Jobbing shops and machine builders often have drilled plates and frames that are too awkward to take back to a machine for threading. They tap these by hand, which is slow, breaks taps and leaves crooked threads. They need a bench-mounted, hand-guided tapping arm. The operator brings its powered spindle over a hole. The spindle cuts the thread to a set depth and backs out.

The tap must stay square to the bench at every height without being set again, and must also thread holes in side faces. The arm serves work all round its base and can be locked in position. The operator must be able to halt it from beside the handle. It works indoors among chips and cutting oil.

| Target or limit | Value |
|---|---|
| Output | 300 a year |
| Threads | M3 to M16 |
| Spindle | 29 N m steady, 86 N m peak, 187 rpm, 600 W |
| Supply | 230 V, single phase, 10 A |
| Reach, base axis to spindle | at least 1,100 mm at every height |
| Tip of an upright M16 tap | from 150 mm below the bench top (past its edge) to 300 mm above |
| Horizontal holes | up to 300 mm above the bench |
| Force to raise or lower the head | at most 25 N; it stays where it is left, with or without a 1 kg tap holder |
| Hand load | 200 N in any direction at the handle, or leaning on top |
| Mass | at most 35 kg |
| Bench fixing | four M8 on an 80 mm circle |
| Tap holders | the shop's quick-change type, 31 mm shank |

---

## What loads the arm

The spindle with its mounting comes to about 10.7 kg. At 1.3 m that is 136 N m on the base, and the rest of the arm brings it to roughly 220 N m. A 200 N hand at 1.33 m adds 266 N m. The base must therefore carry about 500 N m through a bolt circle of only 80 mm.

The tapping torque also has to go somewhere. Once the tap is in its hole, base, elbow and tap form a triangle. With the elbow square, 29 N m becomes 29 / 0.8 = 36 N of side force at the tap, and the 86 N m peak becomes 108 N. A straight arm forms no triangle and must be locked. That works only near level: elsewhere the sinking head also moves along the arm, by up to 0.6 mm per millimetre, and the elbow must be bent, as it is by at least 58° at 1,100 mm.

## Two swivels and a parallelogram

A lift slide on the base post would keep the tap square, but it would have to raise some 27 kg. A plain hinged arm would raise less, but would tip the tap with every change of height. I put a parallelogram beyond the elbow. It lifts only 14 kg and keeps the head level.

The swing link is 530 mm between its two vertical axes, and the bars are 524 mm between pivots. With the offsets at elbow and head, the level arm reaches 1,330 mm. The bars swing 31° each way, which gives 2 × 524 × sin 31.2° = 543 mm of travel.

## Carrying 500 N m on a slim post

Both swivels use the same housing and bearings. A thrust ball bearing takes the weight. Two needle bearings 99 mm apart take the moment, at 500 / 0.099 = 5 kN each against a static rating of 32 kN.

The post is C45 steel, turned and ground. At its 29.4 mm run-out the bending stress is about 200 MPa, against a yield of roughly 300. The R1.5 run-out avoids a sharp corner there.

The link is an 80 × 50 × 3 mm steel tube welded to 10 mm end plates. Welding pulls the plates out of line, so their seats and dowel holes are cut afterwards. This keeps the two swivel axes parallel.

No motor turns the swivels. A lever presses a brass V-pad on each shaft. I estimate 30 N m of hold with a firm pull, barely the steady torque and not the peak.

## Floating the head

With the bars level, the lift needs (10.7 × 0.524 + 3.3 × 0.262) × 9.81 = 64 N m. A counterweight 300 mm behind the bars' rear pivots would weigh 22 kg and break the mass limit. A gas spring acts 75 mm from the upper bar's pivot and needs about 860 N, which a 770 N spring reaches part-way along its stroke. Its lower eye sits on a rocking anchor. A trim screw turns the anchor to make up for gas loss or a heavier holder.

Perfect balance would let the head rise when the holder comes off. Two acetal washers at the lower front pivot are therefore pressed with 500 N: 500 × 0.25 × 0.017 × 2 = 4.3 N m, or 8 N at the head. Bushes and spring add about as much again.

The bars close on one rubber pad at both ends of travel. A 200 N hand presses it with about 2,090 N over 30 × 58 mm, or 1.2 MPa.

## Turning the spindle on its side

The spindle hangs on a block between two 10 mm aluminium head plates. Two levers clamp the block through arc slots. Disc springs under the levers keep some drag when they are released, so the spindle shouldn't drop. A set screw in the near plate's edge squares the upright tap.

When level, the tap points back toward the elbow and could strike the raised lower bar. An acetal dog in that bar meets the block first, at 17° of lift.

## Driving the tap

There is no feed drive: the tap pulls the floating head down. The motor's encoder counts depth, then the driver reverses; how far clutch slip upsets the count is to be tested.

A motor turning at 187 rpm would have to give the full 29 N m itself. A 600 W servo motor gives 1.91 N m at 3,000 rpm. Through a 16:1 planetary reducer at 95 % this becomes 29 N m at 187 rpm. Its 5.7 N m peak becomes 86 N m, below the reducer's 110.

Motor, reducer, quick-change chuck, driver, gas spring, levers and bearings are all bought.

## Making 300 a year

- **Constant sections.** The bars and swivel housings are extruded aluminium, then milled and bored.
- **Plates.** Cheeks and head plates are laser-cut blanks with reamed pivots. The pins decide how square the head stands, so their holes are reamed and not left as cut.
- **Blocks.** Elbow block, tilt block and spindle clamp are milled from aluminium bar.
- **Round parts.** Shafts and pins are turned C45, ground where bearings or bushes run.
- **Driver box.** Steel sheet is laser-cut and bent, and the sides are spot-welded in.
- **Screen case and bezel.** They are moulded in ABS with 1° of draft. The stop button's side hole needs a side core.

## Mains through a turning elbow

A driver on the bench would need motor and encoder lines through both swivels. Behind the elbow, it needs only three mains conductors through one. The box also offsets part of the head's moment on the elbow.

The mains lead plugs in under the link. A cord runs inside the link and up the hollow elbow shaft to a slip ring. The head's five cables pass through the elbow block and the upper bar, in trunking above the gas spring. Those for motor, encoder and handle hang in loops that the tilt draws out.

Turned endlessly one way, the base would wind up the mains lead and could tear it. A lug of 25 × 15 mm steel bar, welded under the link, therefore meets a hardened 16 mm pin in the post's neck and ends the swing after 310°. A 200 N hand at full reach presses them together with 266 / 0.044 = 6 kN. That bends the pin to about 300 MPa, and the lug to about 190 against a yield of 235. The pin's hole raises the neck's 46 MPa to roughly 150. As the pin lies below the base swivel's bearings, the lower one carries 6 × 138 / 99 = 8.4 kN, or about 9 with the hand's own push, against its rating of 32. An arm swung hard into the pin strikes with more than a steady hand; whether the lug then stays straight is to be tested.

The post can be bolted down in four positions, so the pin can face the side where the link is needed least. The lead is clipped to the bench opposite the pin. The link swings 155° each way from there, which takes 0.3 m of lead at the inlet's 110 mm radius and 0.1 m for its height. The clip leaves 0.5 m free.

The stop button is in the screen case's wall, on the handle's side and 140 to 200 mm from it, as asked. One contact opens the driver's supply and the other removes its enable signal.

## Building and servicing it

The post, with the swing pin pressed in, is bolted down first, and the base swivel is built upward on it. The elbow swivel is built separately, upside down, and screwed to the link. The bars, already joined by the gas spring, slide in from the front beside the far cheek, and the near cheek closes them in. Head plates, tilt block, spindle and screen follow, then the filled driver box and the cables.

A spent gas spring is changed at its free length, with the rubber pad off and the bars raised past their normal limit. The driver box opens from behind with four screws.

## Check against the brief

- **Output, 300 a year:** the processes suit it; not costed.
- **Threads and spindle:** ratings met by calculation, at 29 and 86 N m, 187 rpm and 600 W. Cutting M16 is to be tested.
- **Supply:** met when steady, with 4 A for the driver and under 1 A for the rest; inlet, switch, filter and slip ring are rated 10 A. The driver's 12 A peaks must be checked against these and the fuse.
- **Reach:** met, 1,330 mm level and 1,254 mm at both ends of the lift. Toward the swing pin the link stops 25° short and the elbow must bend. There the level arm reaches 530 × cos 25° + √(800² − (530 × sin 25°)²) = 1,248 mm, and 1,169 mm at both ends of the lift.
- **Upright M16 tap:** met, from 196 mm below the bench top to 347 mm above.
- **Horizontal holes:** met for height, up to 364 mm, but with limits. The lower bar passes over the work: at 300 mm it runs only 45 mm above the tap's axis at the tip. The tap feeds straight only with the elbow about square. The buyer must say whether the work allows this; otherwise the head needs a vertical swivel too. Above 364 mm the dog stops the lift, and at the very top the spindle tilts only about 81°.
- **Head force:** not shown; estimated at about 24 N against 25, with the spring trimmed for half the holder's weight. Trimmed for the whole holder, the head would move with under 20 N while the holder is on, but lowering it without the holder would take up to 29 N. Half the weight makes these 19 + 5 = 24 N and 29 − 5 = 24 N, and leaves 16 N of hold against 5 N either way, or 8 N with the 3 N by which the spring can be off. But 10 °C of warming shifts the balance by 4 N, which would make 28 N. The washers' 500 N must therefore drop to 300, for 21 + 4 = 25 N to move and 13 N of hold against 8 + 4 = 12 N; larger shifts are to be trimmed out. To be tested.
- **Hand load:** calculated for the post and some other parts; the rest of the load path, with the tilt levers' grip of about 60 N m, is to be tested. Sideways it is missed, as the locks don't hold it: at full reach the base slips at 30 / 1.33 = 23 N and the arm swings. Before release, each swivel needs a lock that grips harder as well as at a larger radius, for 200 × 1.33 = 266 N m at the base and 200 × 0.8 = 160 N m at the elbow. That adds mass, and link, bars and the elbow shaft's set screws must be checked for the side load.
- **Squareness:** the bars keep the head's angle at every height; sag and play in the pivots are to be tested.
- **Mass:** estimated at 30 kg without the stronger locks; to be weighed with them.
- **Bench fixing and tap holders:** met, with four M8 on an 80 mm circle and 31 mm shanks.
- **Chips and oil:** not shown. The box has filters and the needle bearings seals, but the thrust bearings lie open in 14 mm gaps and need covers, which the model lacks.

Some weak spots remain:

- The swivel locks can slip at the 86 N m peak, and perhaps at the steady 29 N m. Locks that withstand the sideways hand will hold both.
- Lowered bars cannot swing across the link; whether raising them first suits the buyer is to be asked.
- Tilt levers opened beyond about a third of a turn may let the spindle fall. Before release, they must be replaced by fixed levers with a stop at a quarter turn; the drag left there is to be tested with oil on the plates. The stop must turn with the tilt block, outside the head plates and clear of the handle; what carries it there has to be worked out.

None of the changes named here is in the model yet: it still has the weaker swivel locks, the tilt levers without a stop, the washers pressed with 500 N and the open thrust bearings.

design.py (build123d, millimetres) builds the pieces and their assembly, and ends with product, the parts list, where each made piece names the folder of its shop programs. Its other words: bodies: what moves as one, the first standing still; joins: how the copies of a body hold; joints: a tree, each at 0 in the pose drawn; after: joints that move first; holds_by: the pair that keeps a setting, or hand, or load; stops: copies that meet at the end of a range; loops: pins that close a linkage; couples: gears, screws, belts and cables; cables: drawn only; order: each copy with the way it comes from, and how far; show: about six seconds of the product at work; stands: false if it is held, hung or bolted down; mounted: what a wall, door or bench holds; edge: stands at a table's edge; yearly: how many are made in a year; spec: the ratings, loads, sizes and flows of such a product; drives: what moves each axis; tools: tool points with their payload; unit: two parts of one bought reducer or screw. Part 1 of 4:

FILE: design.py
"""Servo tapping arm for M3 to M16: two swivels, a gas-balanced parallelogram, a tilting head and a geared servo spindle."""

import math
from functools import cache

from build123d import *


# ---------------------------------------------------------------- pose
LINK_HEADING = 215  # swing link, from +x
ELBOW_ANGLE = 136  # from straight
LIFT_ANGLE = 17  # bars above level
TILT_LIMIT = 90
TILT_SPARE = 2  # the slots run on past upright, so that the upright screw can square the tap against the arm's sag
SWIVEL_LEVER_ANGLES = (-74, -101)  # base, elbow
TILT_LEVER_ANGLES = (213, 204)  # near, far
SWIVEL_RELEASE, TILT_RELEASE = 90, 90  # the turn that frees a lever

# ---------------------------------------------------------------- standard sizes
LEAD_IN = 0.5
DRILL_POINT = 140
PITCH = {3: 0.5, 4: 0.7, 5: 0.8, 6: 1, 8: 1.25, 10: 1.5}
TAP_DRILL = {3: 2.5, 4: 3.3, 5: 4.2, 6: 5, 8: 6.8, 10: 8.5}
CLEARANCE = {3: 3.4, 4: 4.5, 5: 5.5, 6: 6.6, 8: 9}
COUNTERBORE = {3: 6.2, 6: 11, 8: 14.5}
SOCKET_HEAD = {3: (5.5, 2.5), 4: (7, 3), 6: (10, 5), 8: (13, 6)}  # ISO 4762: head, key
BUTTON_HEAD = {3: (5.7, 2), 4: (7.6, 2.5), 5: (9.5, 3), 6: (10.5, 4)}  # ISO 7380: head, key
NUT = {4: (7, 3.2), 5: (8, 4.7), 6: (10, 5.2), 8: (13, 6.8)}  # ISO 4032: across flats, height
NUT_COLLAR = {4: 1.8, 5: 1.5, 6: 1.8, 8: 2.4}  # ISO 10511: the nylon insert above it
HEX_HEAD = {8: (13, 5.3)}  # ISO 4017: across flats, height
WASHER = {4: (4.3, 9, 0.8), 5: (5.3, 10, 1), 6: (6.4, 12, 1.6), 8: (8.4, 16, 1.6), 10: (10.5, 20, 2)}  # ISO 7089
P_CLIP = {4: (10, 1.2, 4.4, 10, 15), 13: (12, 1.4, 5.3, 14.5, 20.5)}  # by cable: band's width and thickness, screw hole, its place, the legs' end
P_CLIP_BEND, P_CLIP_GAP = 1, 0.2
DOWEL_D, DOWEL_L = 6, 16  # ISO 2338
THRUST_BORE, THRUST_OD, THRUST_H, THRUST_BALL, THRUST_BALLS = 30, 52, 16, 8.73, 13  # 51206
NEEDLE_TRACK, NEEDLE_OD, NEEDLE_INNER_W, NEEDLE_OUTER_W = 35, 47, 18, 17  # RNA4906-2RS on an inner ring 30 x 35 x 18
B6906, B6005, B6204, B6202 = (30, 47, 9), (25, 47, 12), (20, 47, 14), (15, 35, 11)  # bore, outside, width
BUSH_BORE, BUSH_OD, BUSH_L, BUSH_FLANGE, BUSH_WALL = 16, 18, 12, 24, 1
KEY_W, KEY_L, KEY_TIGHT, KEYWAY_SHAFT, KEYWAY_HUB = 6, 20, 0.03, 3.5, 2.8  # DIN 6885 A

# ---------------------------------------------------------------- base post and swivels
FLANGE_D, FLANGE_H = 100, 18
CONE_D, CONE_H = 65, 10
NECK_D, NECK_TOP = 48, 54
BENCH_PCD, BENCH_BOLT, BENCH_SINK = 80, 8, 8.5  # four M8 into the bench
BEARING_TIGHT = 0.015  # m5 journals, M7 seats
SHAFT_D = THRUST_BORE
JOURNAL_D = SHAFT_D + BEARING_TIGHT
RELIEF_W, RELIEF_DEPTH = 2, 0.3  # run-out for the grinding wheel
RELIEF_R = 1.5  # rounds it where the arm's moment bends the shaft
CENTRE_D = 5  # centre hole
WAIST_D, WAIST_IN = 29.8, 21  # the inner rings slide freely between their journals
HOUSING_L, HOUSING_W, HOUSING_H, HOUSING_BEVEL = 60, 62, 122, 15
HOUSING_BORE = 43
# The needle bearings take the moment, 5 kN each, or 9 on the base's lower one when the link is pressed on the swing pin, against a static rating of 32, and float along the shaft; the thrust bearing alone takes the weight.
WASHER_SEAT, WASHER_SEAT_D, BEARING_IN = 2, THRUST_OD + 0.5, 3  # the thrust bearing's housing washer is free in its recess
SEAT_D, SEAT_DEPTH = NEEDLE_OD - BEARING_TIGHT, BEARING_IN + NEEDLE_OUTER_W
INNER_RING_IN = BEARING_IN - (NEEDLE_INNER_W - NEEDLE_OUTER_W) / 2
CAP_D, CAP_H = 50, 6
CAP_GAP, CAP_RING_D, CAP_PILOT = 0.3, 46, 30.1
CAP_PCD, CAP_SCREW, CAP_SCREWS, CAP_THREAD = 21, 4, 3, 12
LOCK_SCREW, LOCK_STUD = 8, 16
# The pad straddles the shaft in a V, whose root lands on the shaft before the brass yields. With a firm hand on the lever it holds 30 N m, the spindle's rated torque.
PAD_R, PAD_L, PAD_V, PAD_ROOT_R, PAD_MOUTH = 21, 72, 50, 14.8, 2
PAD_SEAT_D, PAD_SEAT = 8.3, 18.5  # the stud's tip keeps it from turning
SPIGOT_D, SPIGOT_L, SPIGOT_PLAY = 25, 50, 0.02
FLAT_Z, FLAT_L, FLAT_DEPTH = 25, 28, 1.5  # on the spigot
CORD_D, CORD_WAY_D, CORD_BUSH_BORE = 7, 10, 8  # the mains cord runs up the elbow shaft
CORD_FLANGE_D, CORD_FLANGE_SEAT_D, CORD_STOP_D, CORD_STOP_L = 14, 14.5, 9.4, 6  # a stop, crimped on the cord, turns on the bush's flange and keeps a pull off the slip ring
HOUSING_Z = NECK_TOP + THRUST_H - WASHER_SEAT
POST_H = HOUSING_Z + HOUSING_H
JOURNAL_L = POST_H - NECK_TOP
# A lug under the link meets a pin in the post's neck, which keeps the mains lead from winding up. The link stops 25 degrees short of the pin on both sides.
SWING_PIN_D, SWING_PIN_L, SWING_PIN_Z, SWING_PIN_HEADING, SWING_SHORT = 16, 50, 41, 90, 25
SWING_LUG_W, SWING_LUG_T, SWING_LUG_BOTTOM, SWING_LUG_TOP = 25, 15, 32, 82
SWING_RANGE = [SWING_PIN_HEADING + turn - LINK_HEADING for turn in (SWING_SHORT, 360 - SWING_SHORT)]

# ---------------------------------------------------------------- swing link
LINK_L, LINK_RISE = 530, 86
LINK_PLATE_T = 10
TUBE_W, TUBE_H, TUBE_R = 50, 80, 8
TUBE_WALL = 3
LINK_SCREW, LINK_SINK, LINK_THREAD = 6, 7, 10.5
LINK_SCREWS = [(y, z) for y in (-22, 22) for z in (-51, 51)]  # from the plate's middle
LINK_DOWELS, LINK_DOWEL_DEPTH, PLATE_DOWEL_DEPTH = [(-18, -25), (18, 25)], 10, 7
LINK_VENT_D = 6.6  # lets the tube breathe while it is welded and baked
TUBE_RUN = LINK_L - HOUSING_L - 2 * LINK_PLATE_T
TUBE_L = math.hypot(TUBE_RUN, LINK_RISE)
TUBE_SLOPE = math.degrees(math.atan2(LINK_RISE, TUBE_RUN))
INLET_X, CORD_EXIT_X = 70, 425  # along the tube's underside
CORD_EXIT_CORNER, CORD_SEAT_D, CORD_SEAT = 2, 18, 0.8  # a spot face thins the wall for the strain relief bushing
WELD_FLANGE_D, WELD_FLANGE_T = 5.5, 1  # ISO 13918 earth stud above the inlet

# ---------------------------------------------------------------- elbow bracket
BLOCK_BACK, BLOCK_W, BLOCK_H = 25, 62, 132
BLOCK_FRONT = 30
BLOCK_BORE_DEPTH = 52
CABLE_WAY_D, CABLE_WAY_Z = 32, 96
SLIP_RING_D, SLIP_RING_L, SLIP_RING_PLAY, MAINS_WAY_D, MAINS_WAY_Z = 22, 26, 0.1, 18, 66  # above the spigot
CABLE_BUSH_L, CABLE_BUSH_BORE, CABLE_BUSH_WEB = 10, 26, 3  # in the cable way's mouth
LEAD_SLOT_W, LEAD_SLOT_DEPTH = 12, 30  # opens the slip ring's end face to the mains way
TRIM_SCREW, TRIM_SCREW_L, TRIM_X = 8, 55, 42
TRIM_LUG_END, TRIM_LUG_Z, TRIM_LUG_T, TRIM_LUG_FILLET = 52, 52, 14, 8.5
SET_SCREW, SET_SCREW_L, SET_SCREW_ZS = 8, 16, [FLAT_Z - WASHER_SEAT + z for z in (-8, 8)]
BOX_SCREW, BOX_THREAD, BOX_SCREWS = 6, 14.5, [(y, z) for y in (-20, 20) for z in (45, 119)]
PLATE_T = 10  # cheeks and head plates
CHEEK_BACK, CHEEK_L, CHEEK_R = 1, 98, 35
CHEEK_SCREW, CHEEK_SINK, CHEEK_THREAD, CHEEK_SCREW_X, CHEEK_SCREW_PITCH = 6, 6.5, 14, 15.5, 30
CHEEK_SCREWS = [(CHEEK_SCREW_X, (k - 1.5) * CHEEK_SCREW_PITCH) for k in range(4)]
CHEEK_DOWELS = [(CHEEK_SCREW_X, k * CHEEK_SCREW_PITCH) for k in (-1, 1)]
BLOCK_DOWEL_DEPTH = 10
BLOCK_Z = POST_H + LINK_RISE + THRUST_H

# ---------------------------------------------------------------- parallelogram
PIVOT_X, PIVOT_PITCH = 70, 83
BAR_L, BAR_H, BAR_W = 524, 56, 60
BAR_SIDE, BAR_WEB, BAR_CORNER = 6, 3, 1
FLANGE_SEAT_D, BUSH_PLAY = 25, 0.2  # spot face under each bush, so that the extrusion's width doesn't set the play
BUSH_Y = BLOCK_W / 2 - BUSH_PLAY - BUSH_WALL
# The lower front pivot is the lift's brake. Its near screw draws the near plate on two acetal washers through two nested disc springs:
# 500 N add 8 N at the head to the 8 N of bushes and gas spring, and 1300 N add 21.
FRICTION_BORE, FRICTION_D, FRICTION_T, FRICTION_SEAT_D = 24.5, 44, 2, 45
FRICTION_Y = BLOCK_W / 2 - FRICTION_T
SHOULDER_RELIEF_D, SHOULDER_RELIEF = 17, 0.5  # keeps the near plate off that pin's shoulder
FRICTION_DISC, FRICTION_DISCS, FRICTION_CONE = (6.2, 12.5, 0.7), 2, 0.22  # DIN 2093 A 12.5, pressed from a cone of 0.3
LOWER_OPENING, UPPER_OPENING = (-40, 225, 38), (55, 300, 30)  # for the gas spring: from, to, width
NOTCH_W, NOTCH_R = 46, 6.5  # the bottom web ends square under each pivot
GUARD_L, GUARD_LEG, GUARD_WALL = 32, 6, 1.5  # rubber edging on it, under the cables
TRUNK_X, TRUNK_L, TRUNK_W, TRUNK_H, TRUNK_WALL = 75, 370, 40, 16, 1.2  # carries the cables over the gas spring
PIN_D, PIN_PLAY = 12, 0.03
AXLE_D, AXLE_CHAMFER, PIN_END = BUSH_BORE - PIN_PLAY, 0.3, PLATE_T - 0.6  # the screws draw the plates tight on the pins' shoulders
SPRING_PIN_L = BAR_W - 0.2
PIVOT_SCREW, PIVOT_THREAD, PIVOT_WASHER_D, PIVOT_WASHER_T = 6, 12, 23, 2.5
SPRING_SCREW, SPRING_THREAD, SPRING_WASHER_D, SPRING_WASHER_T = 5, 10, 17, 2
SPRING_PIN = (BAR_L / 2, -7)  # on the upper bar
SPRING_TUBE_D, SPRING_TUBE_END, SPRING_ROD_D = 19, 152, 8
SPRING_OPEN, SPRING_STROKE, SPRING_NEWTONS = 295, 105, 770  # works from 201 to 287 over the whole lift and trim
# Head and bars ask 64 N m when level; the spring leaves 3 N at most at the head over the whole lift.
# The anchor rocks on the lower rear pin: the trim screw turns it 16 degrees each way, which adds or takes 9 to 20 N at the head.
ANCHOR_AT, ANCHOR_R, ANCHOR_W = (27, 13), 11, 35.5  # from the lower rear pivot
TAIL_L, TAIL_D, TAIL_NECK, ANCHOR_FILLET = PIVOT_X - TRIM_X, 14, 8, 4.5
TAIL_SLOT_W, TAIL_SLOT_X = 8.6, -20.5
ANCHOR_SLOT_W, ANCHOR_SLOT_X, ANCHOR_SLOT_R = 11, 12.5, 5
ANCHOR_PIN_L, ANCHOR_SCREW, ANCHOR_SCREW_L, ANCHOR_SCREW_Y = 35, 4, 5, -11.5
EYE_D, EYE_T, EYE_NECK = 20, 10, 22
SPACER_D, SPACER_BORE, SPACER_L = 18, 12.2, 18.8
# The bars close on one rubber pad at both ends of the lift: 200 N at the head press it with 1.2 MPa.
BUFFER_X, BUFFER_L, BUFFER_W, BUFFER_T = -23, 30, 58, 15  # under the upper bar, from its front pivot
LOWER_BAR_NOSE = 34  # the lower bar runs on past its front pivot to meet the pad
LIFT_LIMIT = math.degrees(math.acos((BAR_H + BUFFER_T) / PIVOT_PITCH))  # above and below level
# The dog in the lower bar's nose meets the tilt block before the tap can meet the bar: it ends the lift of a level spindle, and the tilt of a raised one.
DOG_TIP, DOG_R, DOG_HUB_R, DOG_W, DOG_BORE = (25, -44.5), 8, 14, 35.5, 16.1  # from the lower front pivot
DOG_TAIL, DOG_LAND, DOG_H, DOG_FILLET = 40, 8, BAR_H - 2 * BAR_WEB - 0.4, 8.5  # its tail fills the bar
PIVOT_Z = BLOCK_Z + (BLOCK_H - PIVOT_PITCH) / 2

# ---------------------------------------------------------------- head, from the lower front pivot
HEAD_BACK, HEAD_FRONT, HEAD_BOTTOM, HEAD_NOSE_R = -25, 138, -43, 46
HEAD_BROW, HEAD_SLOPE, HEAD_PEAK_X = 34, 34, 3  # the sloping edge: its lower end, its angle, its upper end
HEAD_SHOULDER, HEAD_SHOULDER_R = 87, 40
TILT_AT = (76, 24)
TILT_SCREW, TILT_STUD, TILT_THREAD = 10, 30, 20.5
SLOT_W, SLOT_NEAR_R, SLOT_FAR_R = 10.5, 40, 25
TILT_DISC, TILT_DISCS = (10.2, 20, 1.1), 2  # DIN 2093 A 20 in series; they still press when a lever is freed, so that the spindle doesn't drop
UPRIGHT_SCREW, UPRIGHT_SCREW_L, UPRIGHT_TIP_D, UPRIGHT_TIP_L = 5, 12, 2.4, 1.2  # ends the near slot at upright
TILT_BLOCK_H, TILT_BLOCK_L, TILT_BLOCK_BEVEL = 62, 74, 7
TILT_BLOCK_W = BLOCK_W - 0.1  # free between the plates until the levers draw them in
MOUNT_SCREW, MOUNT_THREAD, MOUNT_GRIP, MOUNT_YS = 8, 18.5, 9, (-19, 19)  # clamp to tilt block
MOUNT_DOWEL_ZS, MOUNT_DOWEL_DEPTH = (-14, 14), 8.5
CLAMP_L, CLAMP_W, CLAMP_H, CLAMP_GAP = 112, 114, 46, 1
CLAMP_BACK_BEVEL, CLAMP_FRONT_BEVEL = 16, 31
CLAMP_SCREW, CLAMP_THREAD, CLAMP_SEAT_X, CLAMP_SINK_D = 6, 14.5, 25, 12
CLAMP_SCREWS = [(y, z) for y in (-48.5, 48.5) for z in (-12.5, 12.5)]
SPINDLE_X = TILT_BLOCK_L + CLAMP_L / 2
LEVER_L, LEVER_HUB_D, LEVER_TOP_D, LEVER_H, LEVER_SEAT = 78, 21, 17, 27, 4
LEVER_W, LEVER_T, LEVER_RISE = 16, 9, 13  # the arm, and its angle

# ---------------------------------------------------------------- handle, from the spindle axis at the clamp's middle
HANDLE_AT, HANDLE_D, HANDLE_BOTTOM, HANDLE_L = (-20, 100), 25, -19, 160
HANDLE_WALL = 2
BRACKET_T, BRACKET_W, BRACKET_RING_R, BRACKET_LUG, BRACKET_SLIT = 16, 22, 17, 28, 1.5
FOOT_W, FOOT_T, BRACKET_FILLET = 38, 8, 4.5
PINCH_SCREW, PINCH_Y = 6, 21
TENON_W, TENON_T, TENON_L, TENON_R, TENON_PLAY, MORTISE_DEPTH = 23, 12, 13.5, 3.5, 0.05, 14
TENON_SCREW, TENON_SCREW_AT, TENON_SINK = 6, (-24, 49.5), 6.5
HANDLE_CLIP_AT, HANDLE_CLIP_SCREW, HANDLE_CLIP_THREAD = (-43, 16), 4, 8  # x, z of the cable on the clamp's side
HANDLE_CAP_D, HANDLE_CAP_H, HANDLE_BEAD_D, HANDLE_BEAD_Z = 28, 16, 31, 4
HANDLE_CAP_SEAT, HANDLE_CAP_ROOM, HANDLE_CAP_TOP, GLUE_GAP = 8, 21, 2, 0.2
ROCKER_HOLE = 15.2

# ---------------------------------------------------------------- screen case: x down the slope, z out of it
SCREEN_X, SCREEN_L, SCREEN_W, SCREEN_H, BEZEL_T = 38, 91, 134, 39, 5
SCREEN_WALL, SCREEN_BACK, SCREEN_CORNER, INNER_CORNER, LIP_T, LIP_PLAY = 2.5, 3, 3, 1.6, 1.5, 0.2
DRAFT, BEZEL_LAND, MOULD_FILLET = 1, 1, 0.8  # for the mould
WINDOW_L, WINDOW_W = 56, 97
SCREEN_BAR, SCREEN_SCREW, SCREEN_THREAD = 10, 4, 8
SCREEN_BAR_L = BLOCK_W - 0.1  # slides in between the pinned head plates
CASE_SCREW_YS, CASE_CABLE = (-14, 14), (24, 17)
CABLE_HOLE_D, CASE_HOLE_D, CASE_CABLES = 12, 16, {"screen": 3, "stop": -3.5}  # their places along the slope in the case's grommet
LOOM_CLIP_AT, LOOM_D, LOOM_CLIP_SCREW = (36, -7), 13, 5  # under the case
LOOM = {"motor": (-3, 0), "encoder": (3.5, 0), "handle": (0.9, -4.4)}  # y, z in that clip
STOP_Z, STOP_HOLE, STOP_D, STOP_COLLAR, STOP_HEAD, STOP_RISE = 16, 16.2, 16, 20, 30, 27  # stop button in the wall on the handle's side
STOP_NUT_H, STOP_THREAD, STOP_DEEP, STOP_TAB_L, STOP_TABS = 4, 9.5, 28, 6, (8.8, 13.3)
BOSS_D, BOSS_H, PILLAR_D, PILLAR_GRIP, INSERT_D, INSERT_L = 7, 6.5, 9, 4, 4, 4
BEZEL_SCREWS = [(x, y) for x in (-39, 39) for y in (-50, 50)]
DISPLAY_SCREWS = [(x, y) for x in (-28, 28) for y in (-56.5, 56.5)]
DISPLAY_PANEL, DISPLAY_BOARD, DISPLAY_BACK = (67, 105, 5.5), (68, 121), 9  # 4.3 inch
GASKET_W, GASKET_T = 3, 1.5  # squeezed to 1 by the glass
BOARD_T, PLUG_GRIP = 1.6, 0.04

# ---------------------------------------------------------------- spindle unit: heights from the clamp's middle
REDUCER_D, REDUCER_BOTTOM, REDUCER_NOSE_D, REDUCER_NOSE = 80, -43, 60, -47
ADAPTER_W, ADAPTER_D, MOTOR_Z = 82, 105, 67
MOTOR_W, MOTOR_FLUTE_R, MOTOR_FLANGE_T, MOTOR_L, COVER_D, COVER_H = 80, 20, 6, 94, 76, 16
MOTOR_PILOT_D, MOTOR_PCD, MOTOR_SCREW, MOTOR_SHAFT_D, MOTOR_SHAFT_L = 70, 90, 6, 19, 33  # 80 frame face
STATOR_OD, STATOR_ID, STATOR_Z, STATOR_L, STATOR_SLOTS, END_TURN = 68, 40, 26, 45, 12, 9
ROTOR_D, ROTOR_CORE_D, ROTOR_POLES = 39, 33, 10
MOTOR_BEARING_ZS, ENCODER_Z, MOTOR_PLUG_Z, MOTOR_SOCKET = (1, 82), 97, 66, (8, 12, 24)
MOTOR_PLUG_SIZE, MOTOR_PLUG_CABLES = (15, 17, 32), {"motor": (12, 5), "encoder": (12, -5)}  # x, z where they leave its side
MODULE, SUN_TEETH, RING_TEETH, BACKLASH, PLANETS = 0.8, 24, 72, 0.08, 3  # planets have the sun's teeth
STAGE_RATIO, PLANET_R, PLANET_PIN_D, PLANET_PLAY = 1 + RING_TEETH // SUN_TEETH, MODULE * SUN_TEETH, 8, 0.15
RING_BOTTOM, RING_TOP, CARRIER_D, ADAPTER_BORE = -11, 29, 54, 41
SLOW_Z, SLOW_W, FAST_Z, FAST_W = -2, 14, 18.5, 9  # the two stages' planets
OUTPUT_D, OUTPUT_END, OUTPUT_KEY_Z, OUTPUT_BEARING_ZS = 20, -78, -63, (-39, -23)
INPUT_BEARING_Z, MOTOR_KEY_Z, SEAL_OD, SEAL_W = 36, 48, 40, 7
CHUCK_D, CHUCK_TOP, CHUCK_NOSE_D, CHUCK_NOSE = 44, -49, 39, -132.5
SLEEVE_D, SLEEVE_TOP, SLEEVE_BOTTOM = 53, -73, -125
SLEEVE_BORE, LAND_BOTTOM, LAND_TOP, COLLAR_Z = 49.4, -116, -106, -80
SHANK_D, SHANK_TOP, LUG_W = 31, -94, 12  # size 2 quick-change shank
BALL_D, BALL_R, BALL_Z = 8, 18, -112
HOLDER_D, HOLDER_TOP, HOLDER_BOTTOM = 57, -133, -173
HOLDER_BORE, TAP_SLEEVE_D, CLUTCH_Z, ROLLER_D, ROLLER_R = 48, 20, -148, 5, 17
DISC_OD, DISC_ID, DISC_T, DISC_H, DISCS = 40, 20.4, 2.25, 2.9, 3  # DIN 2093 A 40, as pressed
NUT_NOSE_D, NUT_NOSE, RELEASE_D, RELEASE_END = 35, -177, 29, -183
TAP_D, TAP_PITCH, TAP_TIP, TAP_THREAD_L, TAP_SHANK_D = 16, 2, -265, 46, 12.5
TAP_L, TAP_SQUARE, TAP_SQUARE_L = 110, 10, 13
LOCK_BALL_D, LOCK_BALL_Z = 3.75, -180  # wedge the tap's shank

# ---------------------------------------------------------------- driver box: from the middle of its lower front edge, x forward
BOX_L, BOX_W, BOX_H = 206, 192, 284
SHELL_T, PANEL_T, SIDE_FLANGE, LID_FLANGE, LID_GAP = 2, 1.2, 15, 20, 0.5  # bends have an inner radius of one thickness
LID_SEAL_W, LID_SEAL_T, LID_SEAL_GAP, LID_SEAL_L, LID_SEAL_Y = 10, 3, 2, 274, 87  # foam strips between the lid and the sides' flanges
SIDE_L, PANEL_H = BOX_L - SHELL_T - LID_SEAL_GAP - PANEL_T, BOX_H - 2 * SHELL_T
LID_FLANGE_W = BOX_W - 2 * (SIDE_FLANGE + LID_GAP)
LID_H = PANEL_H - 0.6  # room for bending and paint
VENT_Z, VENT_L, VENT_W, VENT_PITCH, VENTS = 165, 48, 4, 8, 17
VENT_MAT, FAN_FILTER_T = (64, 150, 6), 2  # keep chips out
LID_SCREW, LID_SCREW_IN, LID_SCREW_YS, CLINCH_HOLE = 4, 11.5, (-55, 55), 5.4
GROMMET_HOLE, GROMMET_SLIT = 27, 0.2  # the plugs pass the hole, and the cables are laid in through slits
BOX_CABLES = {"motor": (7, -7.2, -1.9), "encoder": (6, 0.3, -7.5), "screen": (5, 3.7, 6.5), "handle": (4, -4.3, 6.1), "stop": (4, 7.4, -1.3)}  # diameter, y, z in the grommet
LANES = {"motor": -13, "handle": -6.5, "encoder": 0, "screen": 7, "stop": 13}  # across the upper bar
CORE = 2.5  # a single mains wire
MAINS_LEADS = {"live": (CORE, -2.2, 1.3), "neutral": (CORE, 2.2, 1.3), "earth": (CORE, 0, -2.6)}  # from the slip ring
LEADS_X, LEADS_RISE, LEADS_SPREAD = 3, 8, 1.2  # they leave its end face side by side
SWITCH_AT, SWITCH_HOLE = (64, 60), (19.2, 22)
DRIVER_AT, DRIVER_W, DRIVER_H, DRIVER_DEPTH, DRIVER_HOLES = (-55, 160), 45, 160, 135, 172
DRIVER_PLUGS = {"motor": (-55, 22, 12), "encoder": (-20, 24, 10), "mains": (15, 18, 16), "control": (50, 34, 8)}  # place, length, width: none fits another's socket
DRIVER_PLUG_H, DRIVER_SOCKET = 20, 6
CONTACTOR_AT, CONTACTOR, CONTACTOR_HOLES = (50, 165), (58, 45, 57), [(-25, -17.5), (25, 17.5)]
EARTH_AT, BOND_AT, LID_EARTH_Y = (33, 72), (-165, -45), -30  # earth studs in wall, floor and lid
STUD_D, STUD_L, LUG_T, LUG_L, LUG_AXIS = 4, 12, 0.8, 18.3, 2
BOARD_AT, BOARD_L, BOARD_W, STANDOFF_D, STANDOFF_L = (26, 238), 100, 56, 4.2, 8
BOARD_HOLES, BOARD_HOLE_D = [(x, y) for x in (-45, 45) for y in (-23, 23)], 3.2
BOARD_PLUGS = {"stop": (-34, -21), "coil": (-22, -21), "supply": (-10, -21), "fan": (2, -21), "screen": (17, -21), "handle": (33, -21), "driver": (19, 21)}
FAN_AT, FAN_W, FAN_T, FAN_PITCH, FAN_FLANGE, FAN_BORE, FAN_HUB = (-90, -45), 60, 25, 50, 4, 57, 31  # x, y on the floor
FILTER_AT, FILTER, FILTER_HOLES = (-100, 44), (50, 40, 28), 54
SUPPLY_AT, SUPPLY, SUPPLY_HOLES = (-158, 35), (78, 51, 28), 55
GRILLE = [(k * VENT_PITCH, round(2 * math.sqrt((FAN_BORE / 2 - 1) ** 2 - (k * VENT_PITCH) ** 2))) for k in range(-3, 4)]  # place, length
WALL_STUDS = [(DRIVER_AT[0], DRIVER_AT[1] + k * DRIVER_HOLES / 2) for k in (-1, 1)] + [(CONTACTOR_AT[0] + y, CONTACTOR_AT[1] + z) for z, y in CONTACTOR_HOLES] + [EARTH_AT]
WALL_STANDOFFS = [(BOARD_AT[0] - x, BOARD_AT[1] + y) for x, y in BOARD_HOLES]
FLOOR_STUDS = [(FILTER_AT[0], FILTER_AT[1] + k * FILTER_HOLES / 2) for k in (-1, 1)] + [BOND_AT]
FAN_SCREWS = [(FAN_AT[0] + i * FAN_PITCH / 2, FAN_AT[1] + j * FAN_PITCH / 2) for i in (-1, 1) for j in (-1, 1)]
SUPPLY_SCREWS = [(SUPPLY_AT[0], SUPPLY_AT[1] + k * SUPPLY_HOLES / 2) for k in (-1, 1)]
LID_SCREWS = [(LID_SCREW_IN - BOX_L, y) for y in LID_SCREW_YS]

# ---------------------------------------------------------------- mains inlet IEC 60320 C14
IEC_INLET_W = 31  # overall width
IEC_INLET_H = 36  # overall height
IEC_INLET_CORE = 31  # width of the flange without its screw lugs
IEC_INLET_T = 3  # flange thickness
IEC_INLET_CUT_W = 27.5  # cut-out width
IEC_INLET_CUT_H = 32  # cut-out height
IEC_INLET_CUT_R = 2  # largest corner radius of the cut-out
IEC_INLET_SCREWS = []  # screws from the middle, along x; none if it snaps in
IEC_INLET_SCREW = 3.4  # screw hole, countersunk for M3
IEC_INLET_CLIPS = [-1, 1]  # sides with a snap, -1 and 1; none if it is screwed
IEC_INLET_PANEL = TUBE_WALL  # panel thickness (snap-in: exact, screwed: the most)
IEC_INLET_INLET_Y = 5  # middle of the inlet above the middle of the cut-out
IEC_INLET_FUSE_Y = [-10.2]  # middle of the fuse drawer; none without a fuse
IEC_INLET_BEHIND = 24  # depth of the body behind the panel's outside
IEC_INLET_TAB = 6.3  # tab width, 0.8 thick
IEC_INLET_TAB_L = 8  # tab length

# ---------------------------------------------------------------- strain relief bushing
STRAIN_RELIEF_BUSH_HOLE = 12.7  # panel hole, diameter
STRAIN_RELIEF_BUSH_FLATS = 11.4  # panel hole, across its two flats
STRAIN_RELIEF_BUSH_PANEL = 2.4  # thickest panel; the thinnest is 0.8
STRAIN_RELIEF_BUSH_HEAD = 15.7  # head, largest width
STRAIN_RELIEF_BUSH_HEAD_T = 6.6  # head stands out from the panel
STRAIN_RELIEF_BUSH_LENGTH = 16.5  # length in all
STRAIN_RELIEF_BUSH_CORD_W = 7.2  # cord width
STRAIN_RELIEF_BUSH_CORD_H = 7.2  # cord height; equal to the width if round

# ---------------------------------------------------------------- helpers
UP = (Align.CENTER, Align.CENTER, Align.MIN)
DOWN = (Align.CENTER, Align.CENTER, Align.MAX)
TO_X, TO_BACK, TO_Y, TO_NEAR, OVER = Rot(0, 90, 0), Rot(0, -90, 0), Rot(-90, 0, 0), Rot(90, 0, 0), Rot(180, 0, 0)  # turn +z to +x, -x, +y, -y, -z


def polar(radius, degrees):
    return radius * math.cos(math.radians(degrees)), radius * math.sin(math.radians(degrees))


def circle_of(radius, count, first=0):
    return [polar(radius, first + 360 * k / count) for k in range(count)]


def both_sides(frame, y):
    """Places on the near and the far side, with z pointing outward."""
    return [frame * Pos(0, -y, 0) * TO_NEAR, frame * Pos(0, y, 0) * TO_Y]


def half_section(*points):
    """A sketch of (radius, z) points, to be revolved about z."""
    with BuildSketch(Plane.XZ) as section:
        Polygon(*points, align=None)
    return section.sketch


def disc(d, bottom, top, mode=Mode.ADD):
    with Locations((0, 0, bottom)):
        Cylinder(d / 2, top - bottom, align=UP, mode=mode)


def rims(builder, d, *heights):
    """The circular edges of that diameter at those heights."""
    return [e for e in builder.edges().filter_by(GeomType.CIRCLE) if abs(2 * e.radius - d) < 1e-3 and any(abs(e.arc_center.Z - z) < 1e-3 for z in heights)]


def sink(*points):
    """Cuts a hole of that half section below each current location."""
    with BuildPart() as cutter:
        revolve(half_section(*points), Axis.Z)
    add(cutter.part, mode=Mode.SUBTRACT)


def point_length(d):
    return d / 2 / math.tan(math.radians(DRILL_POINT / 2))


def tapped_hole(d, depth):
    """A blind thread, drilled three pitches deeper."""
    core, drilled = TAP_DRILL[d] / 2, depth + 3 * PITCH[d]
    sink((0, 0), (d / 2, 0), (d / 2, -depth), (core, -depth), (core, -drilled), (0, -drilled - point_length(2 * core)))


def seat(d, depth, lead_in=LEAD_IN):
    """A flat-bottomed fitting bore with its lead-in."""
    sink((0, 0), (d / 2 + lead_in, 0), (d / 2, -lead_in), (d / 2, -depth), (0, -depth))


def centre_hole(d):
    sink((0, 0), (d / 2, 0), (0, -d / 2 * math.sqrt(3)))


def relief(d, z):
    """A round run-out where a journal of that diameter meets its shoulder at z."""
    with Locations((0, 0, z + RELIEF_R)):
        Torus(d / 2 - RELIEF_DEPTH + RELIEF_R, RELIEF_R, mode=Mode.SUBTRACT)


def waist(z):
    """Relieves a shaft between the two bearings of the housing that starts at z."""
    low, high = z + WAIST_IN, z + HOUSING_H - WAIST_IN
    revolve(half_section((SHAFT_D, low), (JOURNAL_D / 2, low), (WAIST_D / 2, low + RELIEF_W), (WAIST_D / 2, high - RELIEF_W), (JOURNAL_D / 2, high), (SHAFT_D, high)), Axis.Z, mode=Mode.SUBTRACT)


def head_edge(x):
    """Height of the head plates' sloping edge."""
    return HEAD_BROW + (HEAD_FRONT - x) * math.tan(math.radians(HEAD_SLOPE))


SCREEN_ON_HEAD = Pos(SCREEN_X, 0, head_edge(SCREEN_X)) * Rot(0, HEAD_SLOPE, 0)
SCREEN_BAR_AT = (SCREEN_X - polar(SCREEN_BAR / 2, HEAD_SLOPE)[1], head_edge(SCREEN_X) - polar(SCREEN_BAR / 2, HEAD_SLOPE)[0])
HEAD_PINS = [(0, 0), (0, PIVOT_PITCH), TILT_AT]
UPRIGHT_X = TILT_AT[0] + SLOT_NEAR_R
LOOM_CLIP_HOLE = (LOOM_CLIP_AT[0], LOOM_CLIP_AT[1] - P_CLIP[LOOM_D][3])
HANDLE_CLIP_HOLE = (HANDLE_CLIP_AT[0] + P_CLIP[BOX_CABLES["handle"][0]][3], CLAMP_W / 2, HANDLE_CLIP_AT[1])
CHEEK_PINS = [(PIVOT_X, k * PIVOT_PITCH / 2) for k in (-1, 1)]


# ================================================================ made pieces: swivels and link
def make_base_post():
    with BuildPart() as post:
        revolve(half_section((0, 0), (FLANGE_D / 2, 0), (FLANGE_D / 2, FLANGE_H), (CONE_D / 2, FLANGE_H), (NECK_D / 2, FLANGE_H + CONE_H), (NECK_D / 2, NECK_TOP), (0, NECK_TOP)), Axis.Z)
        disc(SHAFT_D + 2 * (RELIEF_R - RELIEF_DEPTH), NECK_TOP, NECK_TOP + RELIEF_R)
        disc(JOURNAL_D, NECK_TOP, POST_H)  # journals for 51206 and two inner rings
        relief(SHAFT_D, NECK_TOP)
        waist(HOUSING_Z)
        chamfer(rims(post, FLANGE_D, 0, FLANGE_H) + rims(post, NECK_D, NECK_TOP), LEAD_IN)
        chamfer(rims(post, JOURNAL_D, POST_H), 2 * LEAD_IN)
        with Locations(*[(x, y, FLANGE_H) for x, y in circle_of(BENCH_PCD / 2, 4, 45)]):
            CounterBoreHole(CLEARANCE[BENCH_BOLT] / 2, COUNTERBORE[BENCH_BOLT] / 2, BENCH_SINK)
        with Locations(SWING_PIN):
            Cylinder(SWING_PIN_D / 2, SWING_PIN_L, align=UP, mode=Mode.SUBTRACT)
        with Locations((0, 0, POST_H)):
            centre_hole(CENTRE_D)
            with PolarLocations(CAP_PCD / 2, CAP_SCREWS):
                tapped_hole(CAP_SCREW, CAP_THREAD)
    return post.part


@cache
def make_swivel_housing():
    with BuildPart() as housing:
        with BuildSketch() as section:
            Rectangle(HOUSING_L, HOUSING_W)
            chamfer(section.vertices().group_by(Axis.X)[0], HOUSING_BEVEL)
            Circle(HOUSING_BORE / 2, mode=Mode.SUBTRACT)
        extrude(amount=HOUSING_H)
        with Locations(Pos(0, 0, HOUSING_H), OVER):
            seat(WASHER_SEAT_D, WASHER_SEAT)  # for 51206
            with Locations((0, 0, -WASHER_SEAT)):
                seat(SEAT_D, SEAT_DEPTH - WASHER_SEAT)  # for RNA4906
        with Locations(*[Pos(HOUSING_L / 2, y, HOUSING_H / 2 + z) * TO_X for y, z in LINK_SCREWS]):
            tapped_hole(LINK_SCREW, LINK_THREAD)
        with Locations(*[Pos(HOUSING_L / 2, y, HOUSING_H / 2 + z) * TO_X for y, z in LINK_DOWELS]):
            seat(DOWEL_D, LINK_DOWEL_DEPTH)
        with Locations(Pos(0, 0, HOUSING_H / 2) * TO_NEAR):
            Cylinder(LOCK_SCREW / 2, HOUSING_W / 2, align=UP, mode=Mode.SUBTRACT)  # tapped
    return housing.part


@cache
def make_end_cap():
    """z = 0 lies on the shaft's end; the ring below bears on the bearing's inner ring and stands just off the outer one, and the rim keeps the housing on."""
    with BuildPart() as cap:
        disc(CAP_D, CAP_GAP - WASHER_SEAT, CAP_H)
        disc(CAP_RING_D, -INNER_RING_IN, 0)
        with Locations(Pos(0, 0, -INNER_RING_IN) * OVER):
            seat(CAP_PILOT, INNER_RING_IN)
        chamfer(rims(cap, CAP_D, CAP_H), LEAD_IN)
        with Locations((0, 0, CAP_H)), PolarLocations(CAP_PCD / 2, CAP_SCREWS):
            CounterSinkHole(CLEARANCE[CAP_SCREW] / 2, 1.12 * CAP_SCREW, counter_sink_angle=90)
    return cap.part


def make_cord_cap():
    """The elbow's end cap, with a hole for the cord's bush and a seat for its flange."""
    with BuildPart() as cap:
        add(make_end_cap())
        disc(CORD_WAY_D, 0, CAP_H, Mode.SUBTRACT)
        disc(CORD_FLANGE_SEAT_D, 0, BUSH_WALL, Mode.SUBTRACT)
    return cap.part


def pad_outline():
    """Round the shaft's axis; the stud pushes from -y."""
    half = math.radians(PAD_V / 2)
    apex = WAIST_D / 2 / math.sin(half)
    with BuildSketch() as vee:
        Polygon((0, -apex), (apex * math.tan(half), 0), (-apex * math.tan(half), 0), align=None)
        fillet(vee.vertices().sort_by(Axis.Y)[0], PAD_ROOT_R)
    with BuildSketch() as outline:
        Circle(PAD_R)
        split(bisect_by=Plane.XZ.offset(PAD_MOUTH))
        add(vee.sketch, mode=Mode.SUBTRACT)
    return outline.sketch


@cache
def make_lock_pad():
    with BuildPart() as pad:
        extrude(pad_outline(), PAD_L / 2, both=True)
        with Locations(Pos(0, -PAD_SEAT, 0) * TO_NEAR):
            Cylinder(PAD_SEAT_D / 2, PAD_R, align=UP, mode=Mode.SUBTRACT)
    return pad.part


def cord_exit():
    """The strain relief bushing's hole, whose two flats keep the cord from twisting."""
    with BuildSketch() as hole:
        with Locations((CORD_EXIT_X, 0)):
            Circle(STRAIN_RELIEF_BUSH_HOLE / 2)
            Rectangle(2 * STRAIN_RELIEF_BUSH_HOLE, STRAIN_RELIEF_BUSH_FLATS, mode=Mode.INTERSECT)
        fillet([v for v in hole.vertices() if abs(v.Y) > CORD_EXIT_CORNER], CORD_EXIT_CORNER)
    return hole.sketch


def make_link_tube():
    lean = TUBE_H / 2 * math.tan(math.radians(TUBE_SLOPE))
    with BuildPart() as tube:
        with BuildSketch(Plane.YZ.offset(-lean)):
            RectangleRounded(TUBE_W, TUBE_H, TUBE_R)
            RectangleRounded(TUBE_W - 2 * TUBE_WALL, TUBE_H - 2 * TUBE_WALL, TUBE_R - TUBE_WALL, mode=Mode.SUBTRACT)
        extrude(amount=TUBE_L + 2 * lean)
        split(bisect_by=Plane.YZ.rotated((0, TUBE_SLOPE, 0)))
        split(bisect_by=Plane(Pos(TUBE_L, 0, 0) * Rot(0, TUBE_SLOPE, 0) * TO_BACK))
        with BuildSketch():
            with Locations((INLET_X, 0)):
                RectangleRounded(IEC_INLET_CUT_H, IEC_INLET_CUT_W, IEC_INLET_CUT_R)  # IEC 60320 C14
            add(cord_exit())
        extrude(amount=-TUBE_H, mode=Mode.SUBTRACT)
        with Locations((CORD_EXIT_X, 0, -TUBE_H / 2)):
            Cylinder(CORD_SEAT_D / 2, CORD_SEAT, align=UP, mode=Mode.SUBTRACT)
    return tube.part


@cache
def make_link_plate():
    with BuildPart() as plate:
        Box(HOUSING_W, HOUSING_H, LINK_PLATE_T, align=UP)
        with Locations(*[(x, y, LINK_PLATE_T) for x, y in LINK_SCREWS]):
            CounterBoreHole(CLEARANCE[LINK_SCREW] / 2, COUNTERBORE[LINK_SCREW] / 2, LINK_SINK)
        with Locations(*[Pos(x, y, 0) * OVER for x, y in LINK_DOWELS]):
            seat(DOWEL_D + PIN_PLAY, PLATE_DOWEL_DEPTH)
        disc(LINK_VENT_D, 0, LINK_PLATE_T, Mode.SUBTRACT)
    return plate.part


def make_swing_lug():
    """Round the post's axis, z from the bench; its bevels lie flat on the swing pin."""
    short, back = math.radians(SWING_SHORT), HOUSING_L / 2 + LINK_PLATE_T
    gap = SWING_PIN_D / 2 / math.cos(short)
    side = [(back, back * math.tan(short) - gap), ((SWING_LUG_W / 2 + gap) / math.tan(short), SWING_LUG_W / 2), (back + SWING_LUG_T, SWING_LUG_W / 2)]
    with BuildPart() as lug:
        with BuildSketch(Plane.XY.offset(SWING_LUG_BOTTOM)):
            Polygon(*[(x, -y) for x, y in side], *reversed(side), align=None)
        extrude(amount=SWING_LUG_TOP - SWING_LUG_BOTTOM)
    return lug.part


def make_elbow_shaft():
    top, spigot = JOURNAL_L + SPIGOT_L, SPIGOT_D - SPIGOT_PLAY
    with BuildPart() as shaft:
        disc(JOURNAL_D, 0, JOURNAL_L)  # journals for two inner rings and 51206
        waist(0)
        disc(spigot + 2 * (RELIEF_R - RELIEF_DEPTH), JOURNAL_L, JOURNAL_L + RELIEF_R)
        disc(spigot, JOURNAL_L, top)
        relief(spigot, JOURNAL_L)
        chamfer(rims(shaft, JOURNAL_D, 0) + rims(shaft, spigot, top), 2 * LEAD_IN)
        with Locations((SPIGOT_D / 2 - FLAT_DEPTH, 0, JOURNAL_L + FLAT_Z)):
            Box(SPIGOT_D, SPIGOT_D, FLAT_L, align=(Align.MIN, Align.CENTER, Align.CENTER), mode=Mode.SUBTRACT)
        with Locations(Pos(0, 0, top), OVER):
            centre_hole(CORD_WAY_D + 2 * LEAD_IN)
        disc(CORD_WAY_D, 0, top, Mode.SUBTRACT)
        with Locations(*[Pos(x, y, 0) * OVER for x, y in circle_of(CAP_PCD / 2, CAP_SCREWS, 180)]):
            tapped_hole(CAP_SCREW, CAP_THREAD)
    return shaft.part


# ================================================================ made pieces: elbow bracket and parallelogram
def block_outline(bottom):
    """Seen from the near side, with the trim screw's lug."""
    with BuildSketch(Plane.XZ) as outline:
        with Locations((-BLOCK_BACK, bottom)):
            Rectangle(BLOCK_BACK + BLOCK_FRONT, BLOCK_H - bottom, align=Align.MIN)
        with Locations((0, TRIM_LUG_Z)):
            Rectangle(TRIM_LUG_END, TRIM_LUG_T, align=Align.MIN)
        fillet(outline.vertices().group_by(Axis.X)[1].sort_by(Axis.Y)[1:3], TRIM_LUG_FILLET)
    return outline.sketch


def make_elbow_block():
    with BuildPart() as block:
        extrude(block_outline(0), BLOCK_W / 2, both=True)
        disc(NECK_D, -WASHER_SEAT, 0)  # stands on the thrust bearing
        with Locations(Pos(0, 0, -WASHER_SEAT) * OVER):
            seat(SPIGOT_D, BLOCK_BORE_DEPTH, 2 * LEAD_IN)
            seat(SLIP_RING_D + SLIP_RING_PLAY, BLOCK_BORE_DEPTH + SLIP_RING_L)
        with Locations(Pos(0, 0, MAINS_WAY_Z) * TO_BACK):
            Cylinder(MAINS_WAY_D / 2, BLOCK_BACK, align=UP, mode=Mode.SUBTRACT)
        with BuildSketch(Plane.YZ.offset(-BLOCK_BACK)):
            SlotCenterPoint((0, (MAINS_WAY_Z + CABLE_WAY_Z) / 2), (0, MAINS_WAY_Z), LEAD_SLOT_W)
        extrude(amount=LEAD_SLOT_DEPTH, mode=Mode.SUBTRACT)
        with Locations((TRIM_X, 0, TRIM_LUG_Z + TRIM_LUG_T / 2)):
            Cylinder(TRIM_SCREW / 2, TRIM_LUG_T + 2, mode=Mode.SUBTRACT)  # tapped
        with Locations(Pos(BLOCK_FRONT, 0, CABLE_WAY_Z) * TO_X):
            seat(CABLE_WAY_D, BLOCK_BACK + BLOCK_FRONT, 2 * LEAD_IN)
        with Locations(*[Pos(0, 0, z) * TO_X for z in SET_SCREW_ZS]):
            Cylinder(SET_SCREW / 2, BLOCK_FRONT, align=UP, mode=Mode.SUBTRACT)  # tapped
        with Locations(*[Pos(-BLOCK_BACK, y, z) * TO_BACK for y, z in BOX_SCREWS]):
            tapped_hole(BOX_SCREW, BOX_THREAD)
        for side in (Pos(0, -BLOCK_W / 2, BLOCK_H / 2) * TO_NEAR, Pos(0, BLOCK_W / 2, BLOCK_H / 2) * TO_Y):
            with Locations(side):
                with Locations(*CHEEK_SCREWS):
                    tapped_hole(CHEEK_SCREW, CHEEK_THREAD)
                with Locations(*CHEEK_DOWELS):
                    seat(DOWEL_D, BLOCK_DOWEL_DEPTH)
    return block.part


@cache
def make_cheek():
    """z = 0 is the inner face. The far cheek is the same piece turned over."""
    with BuildPart() as cheek:
        with BuildSketch() as outline:
            with Locations((-CHEEK_BACK, 0)):
                Rectangle(CHEEK_L, BLOCK_H, align=(Align.MIN, Align.CENTER))
            fillet(outline.vertices().group_by(Axis.X)[-1], CHEEK_R)
        extrude(amount=PLATE_T)
        with Locations(*[(x, y, PLATE_T) for x, y in CHEEK_SCREWS]):
            CounterBoreHole(CLEARANCE[CHEEK_SCREW] / 2, COUNTERBORE[CHEEK_SCREW] / 2, CHEEK_SINK)
        with Locations(*[Pos(x, y, 0) * OVER for x, y in CHEEK_PINS], *[Pos(x, y, PLATE_T) for x, y in CHEEK_PINS]):
            seat(PIN_D, PLATE_T)
        with Locations(*[Pos(x, y, 0) * OVER for x, y in CHEEK_DOWELS]):
            seat(DOWEL_D + PIN_PLAY, PLATE_DOWEL_DEPTH)
    return cheek.part


PLAIN_SEAT, FRICTION_SEAT = (FLANGE_SEAT_D, BUSH_Y), (FRICTION_SEAT_D, FRICTION_Y)  # a pivot's spot face: diameter, y


def parallel_bar(opening, side, front_seat, nose=0, pins=()):
    """An extruded tube with round ends, or a square nose, opened toward the other bar for the gas spring."""
    start, end, width = opening
    with BuildPart() as bar:
        with BuildSketch(Plane.YZ.offset(-BAR_H / 2)):
            RectangleRounded(BAR_W, BAR_H, BAR_CORNER)
            RectangleRounded(BAR_W - 2 * BAR_SIDE, BAR_H - 2 * BAR_WEB, BAR_CORNER, mode=Mode.SUBTRACT)
        extrude(amount=BAR_L + 2 * BAR_H)
        with BuildSketch(Plane.XZ):
            with Locations((BAR_L / 2, 0)):
                SlotCenterToCenter(BAR_L, BAR_H)
            Rectangle(BAR_L + nose, BAR_H, align=(Align.MIN, Align.CENTER))
        extrude(amount=BAR_W, both=True, mode=Mode.INTERSECT)
        with BuildSketch():
            with Locations(((start + end) / 2, 0)):
                SlotOverall(end - start, width)
        extrude(amount=side * BAR_H, mode=Mode.SUBTRACT)
        with BuildSketch():
            with Locations((-BAR_H / 2, 0), (BAR_L + BAR_H / 2, 0)):
                RectangleRounded(BAR_H, NOTCH_W, NOTCH_R)
        extrude(amount=-BAR_H, mode=Mode.SUBTRACT)
        for x, (d, y) in ((0, PLAIN_SEAT), (BAR_L, front_seat)):
            with Locations(*both_sides(Pos(x, 0, 0), y)):
                Cylinder(d / 2, BAR_SIDE, align=UP, mode=Mode.SUBTRACT)
                seat(BUSH_OD, BAR_SIDE, BUSH_WALL)
        for x, z in pins:
            with Locations(*both_sides(Pos(x, 0, z), BAR_W / 2)):
                seat(PIN_D, BAR_SIDE)
    return bar.part


def make_lower_bar():
    return parallel_bar(LOWER_OPENING, 1, FRICTION_SEAT, nose=LOWER_BAR_NOSE)


def make_upper_bar():
    return parallel_bar(UPPER_OPENING, -1, PLAIN_SEAT, pins=[SPRING_PIN])


def make_friction_washer():
    return ring(FRICTION_BORE, FRICTION_D, FRICTION_T)

def make_tilt_dog():
    """Round the lower front pivot."""
    tail = [(0, DOG_HUB_R), (DOG_LAND - DOG_TAIL, DOG_H / 2), (-DOG_TAIL, DOG_H / 2)]
    with BuildPart() as dog:
        with BuildSketch(Plane.XZ) as outline:
            Polygon(*tail, *[(x, -z) for x, z in reversed(tail)], align=None)
            Circle(DOG_HUB_R)
            SlotCenterPoint(Vector(DOG_TIP) / 2, DOG_TIP, 2 * DOG_R)
            fillet([v for v in outline.vertices() if v.Y < 0 and Vector(v).length < DOG_HUB_R + 3], DOG_FILLET)
        extrude(amount=DOG_W / 2, both=True)
        with Locations(*both_sides(Pos(), DOG_W / 2)):
            seat(DOG_BORE, DOG_W)
    return dog.part


def anchor_outline():
    """Round the lower rear pivot: the lever to the spring's eye, and the tail whose round end lies between the trim screw's washers."""
    with BuildSketch() as outline:
        SlotCenterPoint(Vector(ANCHOR_AT) / 2, ANCHOR_AT, 2 * ANCHOR_R)
        Rectangle(TAIL_L, TAIL_NECK, align=(Align.MAX, Align.CENTER))
        with Locations((-TAIL_L, 0)):
            Circle(TAIL_D / 2)
        fillet([v for v in outline.vertices() if v.X < 0 and abs(abs(v.Y) - TAIL_NECK / 2) < 1e-3], ANCHOR_FILLET)
    return outline.sketch


def make_spring_anchor():
    x, z = ANCHOR_AT
    with BuildPart() as anchor:
        extrude(Plane.XZ * anchor_outline(), ANCHOR_W / 2, both=True)
        with Locations(*both_sides(Pos(), ANCHOR_W / 2)):
            seat(BUSH_BORE, ANCHOR_W)
        with Locations(*both_sides(Pos(x, 0, z), ANCHOR_W / 2)):
            seat(PIN_D + PIN_PLAY, ANCHOR_W)
        with BuildSketch():  # forks for the spring's eye and the trim screw
            with Locations((ANCHOR_SLOT_X, 0)):
                RectangleRounded(2 * x, ANCHOR_SLOT_W, ANCHOR_SLOT_R, align=(Align.MIN, Align.CENTER))
            with Locations((TAIL_SLOT_X, 0)):
                RectangleRounded(TAIL_L, TAIL_SLOT_W, TRIM_SCREW / 2, align=(Align.MAX, Align.CENTER))
        extrude(amount=z + ANCHOR_R, both=True, mode=Mode.SUBTRACT)
        with Locations((x, ANCHOR_SCREW_Y, z)):
            Cylinder(ANCHOR_SCREW / 2, ANCHOR_R, align=UP, mode=Mode.SUBTRACT)  # tapped
    return anchor.part


@cache
def make_pivot_pin():
    shoulder, end = BLOCK_W / 2, PIN_D - PIN_PLAY
    with BuildPart() as pin:
        Cylinder(AXLE_D / 2, BLOCK_W)
        chamfer(pin.edges().filter_by(GeomType.CIRCLE), AXLE_CHAMFER)
        disc(end - 2 * RELIEF_DEPTH, 0, shoulder + RELIEF_W)
        disc(end, shoulder + RELIEF_W, shoulder + PIN_END)
        chamfer(rims(pin, end, shoulder + PIN_END), LEAD_IN)
        mirror(about=Plane.XY)
        with Locations(Pos(0, 0, shoulder + PIN_END), Pos(0, 0, -shoulder - PIN_END) * OVER):
            tapped_hole(PIVOT_SCREW, PIVOT_THREAD)
    return pin.part


def make_spring_pin():
    with BuildPart() as pin:
        Cylinder((PIN_D - PIN_PLAY) / 2, SPRING_PIN_L)
        chamfer(pin.edges().filter_by(GeomType.CIRCLE), LEAD_IN)
        with Locations(Pos(0, 0, SPRING_PIN_L / 2), Pos(0, 0, -SPRING_PIN_L / 2) * OVER):
            tapped_hole(SPRING_SCREW, SPRING_THREAD)
    return pin.part


def pin_washer(d, thickness, screw):
    with BuildPart() as washer:
        disc(d, 0, thickness)
        chamfer(rims(washer, d, thickness), LEAD_IN)
        disc(CLEARANCE[screw], 0, thickness, Mode.SUBTRACT)
    return washer.part


@cache
def make_pivot_washer():
    return pin_washer(PIVOT_WASHER_D, PIVOT_WASHER_T, PIVOT_SCREW)


def make_spring_pin_washer():
    return pin_washer(SPRING_WASHER_D, SPRING_WASHER_T, SPRING_SCREW)


@cache
def make_eye_spacer():
    with BuildPart() as spacer:
        disc(SPACER_D, 0, SPACER_L)
        with Locations((0, 0, SPACER_L)):
            seat(SPACER_BORE, SPACER_L)
    return spacer.part


def make_lift_buffer():
    with BuildPart() as pad:
        Box(BUFFER_L, BUFFER_W, BUFFER_T)
    return pad.part


# ================================================================ made pieces: head
def head_plate(slot_r):
    short = math.degrees((SLOT_W - TILT_SCREW) / 2 / slot_r)  # the stud meets the slot's ends just past upright and at level
    with BuildPart() as plate:
        with BuildSketch() as outline:
            with BuildLine():
                edge = Polyline((HEAD_BACK, HEAD_SHOULDER), (HEAD_BACK, HEAD_BOTTOM), (HEAD_FRONT, HEAD_BOTTOM), (HEAD_FRONT, HEAD_BROW), (HEAD_PEAK_X, head_edge(HEAD_PEAK_X)))
                RadiusArc(edge @ 1, edge @ 0, -HEAD_SHOULDER_R)
            make_face()
            fillet(outline.vertices().group_by(Axis.Y)[0].sort_by(Axis.X)[-1], HEAD_NOSE_R)
            SlotArc(Edge.make_circle(slot_r, Plane((*TILT_AT, 0)), short - TILT_LIMIT, TILT_SPARE - short), SLOT_W, mode=Mode.SUBTRACT)
            with Locations(SCREEN_BAR_AT):
                Circle(CLEARANCE[SCREEN_SCREW] / 2, mode=Mode.SUBTRACT)
        extrude(amount=PLATE_T)
        with Locations(*[Pos(x, y, 0) * OVER for x, y in HEAD_PINS], *[Pos(x, y, PLATE_T) for x, y in HEAD_PINS]):
            seat(PIN_D, PLATE_T)
    return plate.part


def make_near_head_plate():
    """z = 0 is the inner face."""
    with BuildPart() as plate:
        add(head_plate(SLOT_NEAR_R))
        disc(SHOULDER_RELIEF_D, 0, SHOULDER_RELIEF, Mode.SUBTRACT)
        with Locations(Pos(UPRIGHT_X, TILT_AT[1], PLATE_T / 2) * TO_Y):
            Cylinder(UPRIGHT_SCREW / 2, HEAD_BROW, align=UP, mode=Mode.SUBTRACT)  # tapped
    return plate.part


def make_far_head_plate():
    return head_plate(SLOT_FAR_R)


def make_tilt_block():
    with BuildPart() as block:
        with BuildSketch(Plane.XZ) as outline:
            Rectangle(TILT_BLOCK_L, TILT_BLOCK_H, align=(Align.MIN, Align.CENTER))
            chamfer(outline.vertices().group_by(Axis.X)[-1], TILT_BLOCK_BEVEL)
            Circle(TILT_BLOCK_H / 2)
        extrude(amount=TILT_BLOCK_W / 2, both=True)
        near, far = both_sides(Pos(), TILT_BLOCK_W / 2)
        with Locations(near, far):
            seat(BUSH_BORE, TILT_BLOCK_W)
        with Locations(near * Pos(SLOT_NEAR_R, 0, 0), far * Pos(SLOT_FAR_R, 0, 0)):
            tapped_hole(TILT_SCREW, TILT_THREAD)
        with Locations(*[Pos(TILT_BLOCK_L, y, 0) * TO_X for y in MOUNT_YS]):
            tapped_hole(MOUNT_SCREW, MOUNT_THREAD)
        with Locations(*[Pos(TILT_BLOCK_L, 0, z) * TO_X for z in MOUNT_DOWEL_ZS]):
            seat(DOWEL_D, MOUNT_DOWEL_DEPTH)
    return block.part


def clamp_half(side, bevel):
    """The outline of one half of the split clamp: side -1 behind the spindle, 1 in front."""
    with BuildSketch() as half:
        with Locations((side * (CLAMP_L + CLAMP_GAP) / 4, 0)):
            Rectangle((CLAMP_L - CLAMP_GAP) / 2, CLAMP_W)
        chamfer(half.vertices().group_by(Axis.X, reverse=side > 0)[0], bevel)
        Circle(REDUCER_D / 2, mode=Mode.SUBTRACT)
    return half.sketch
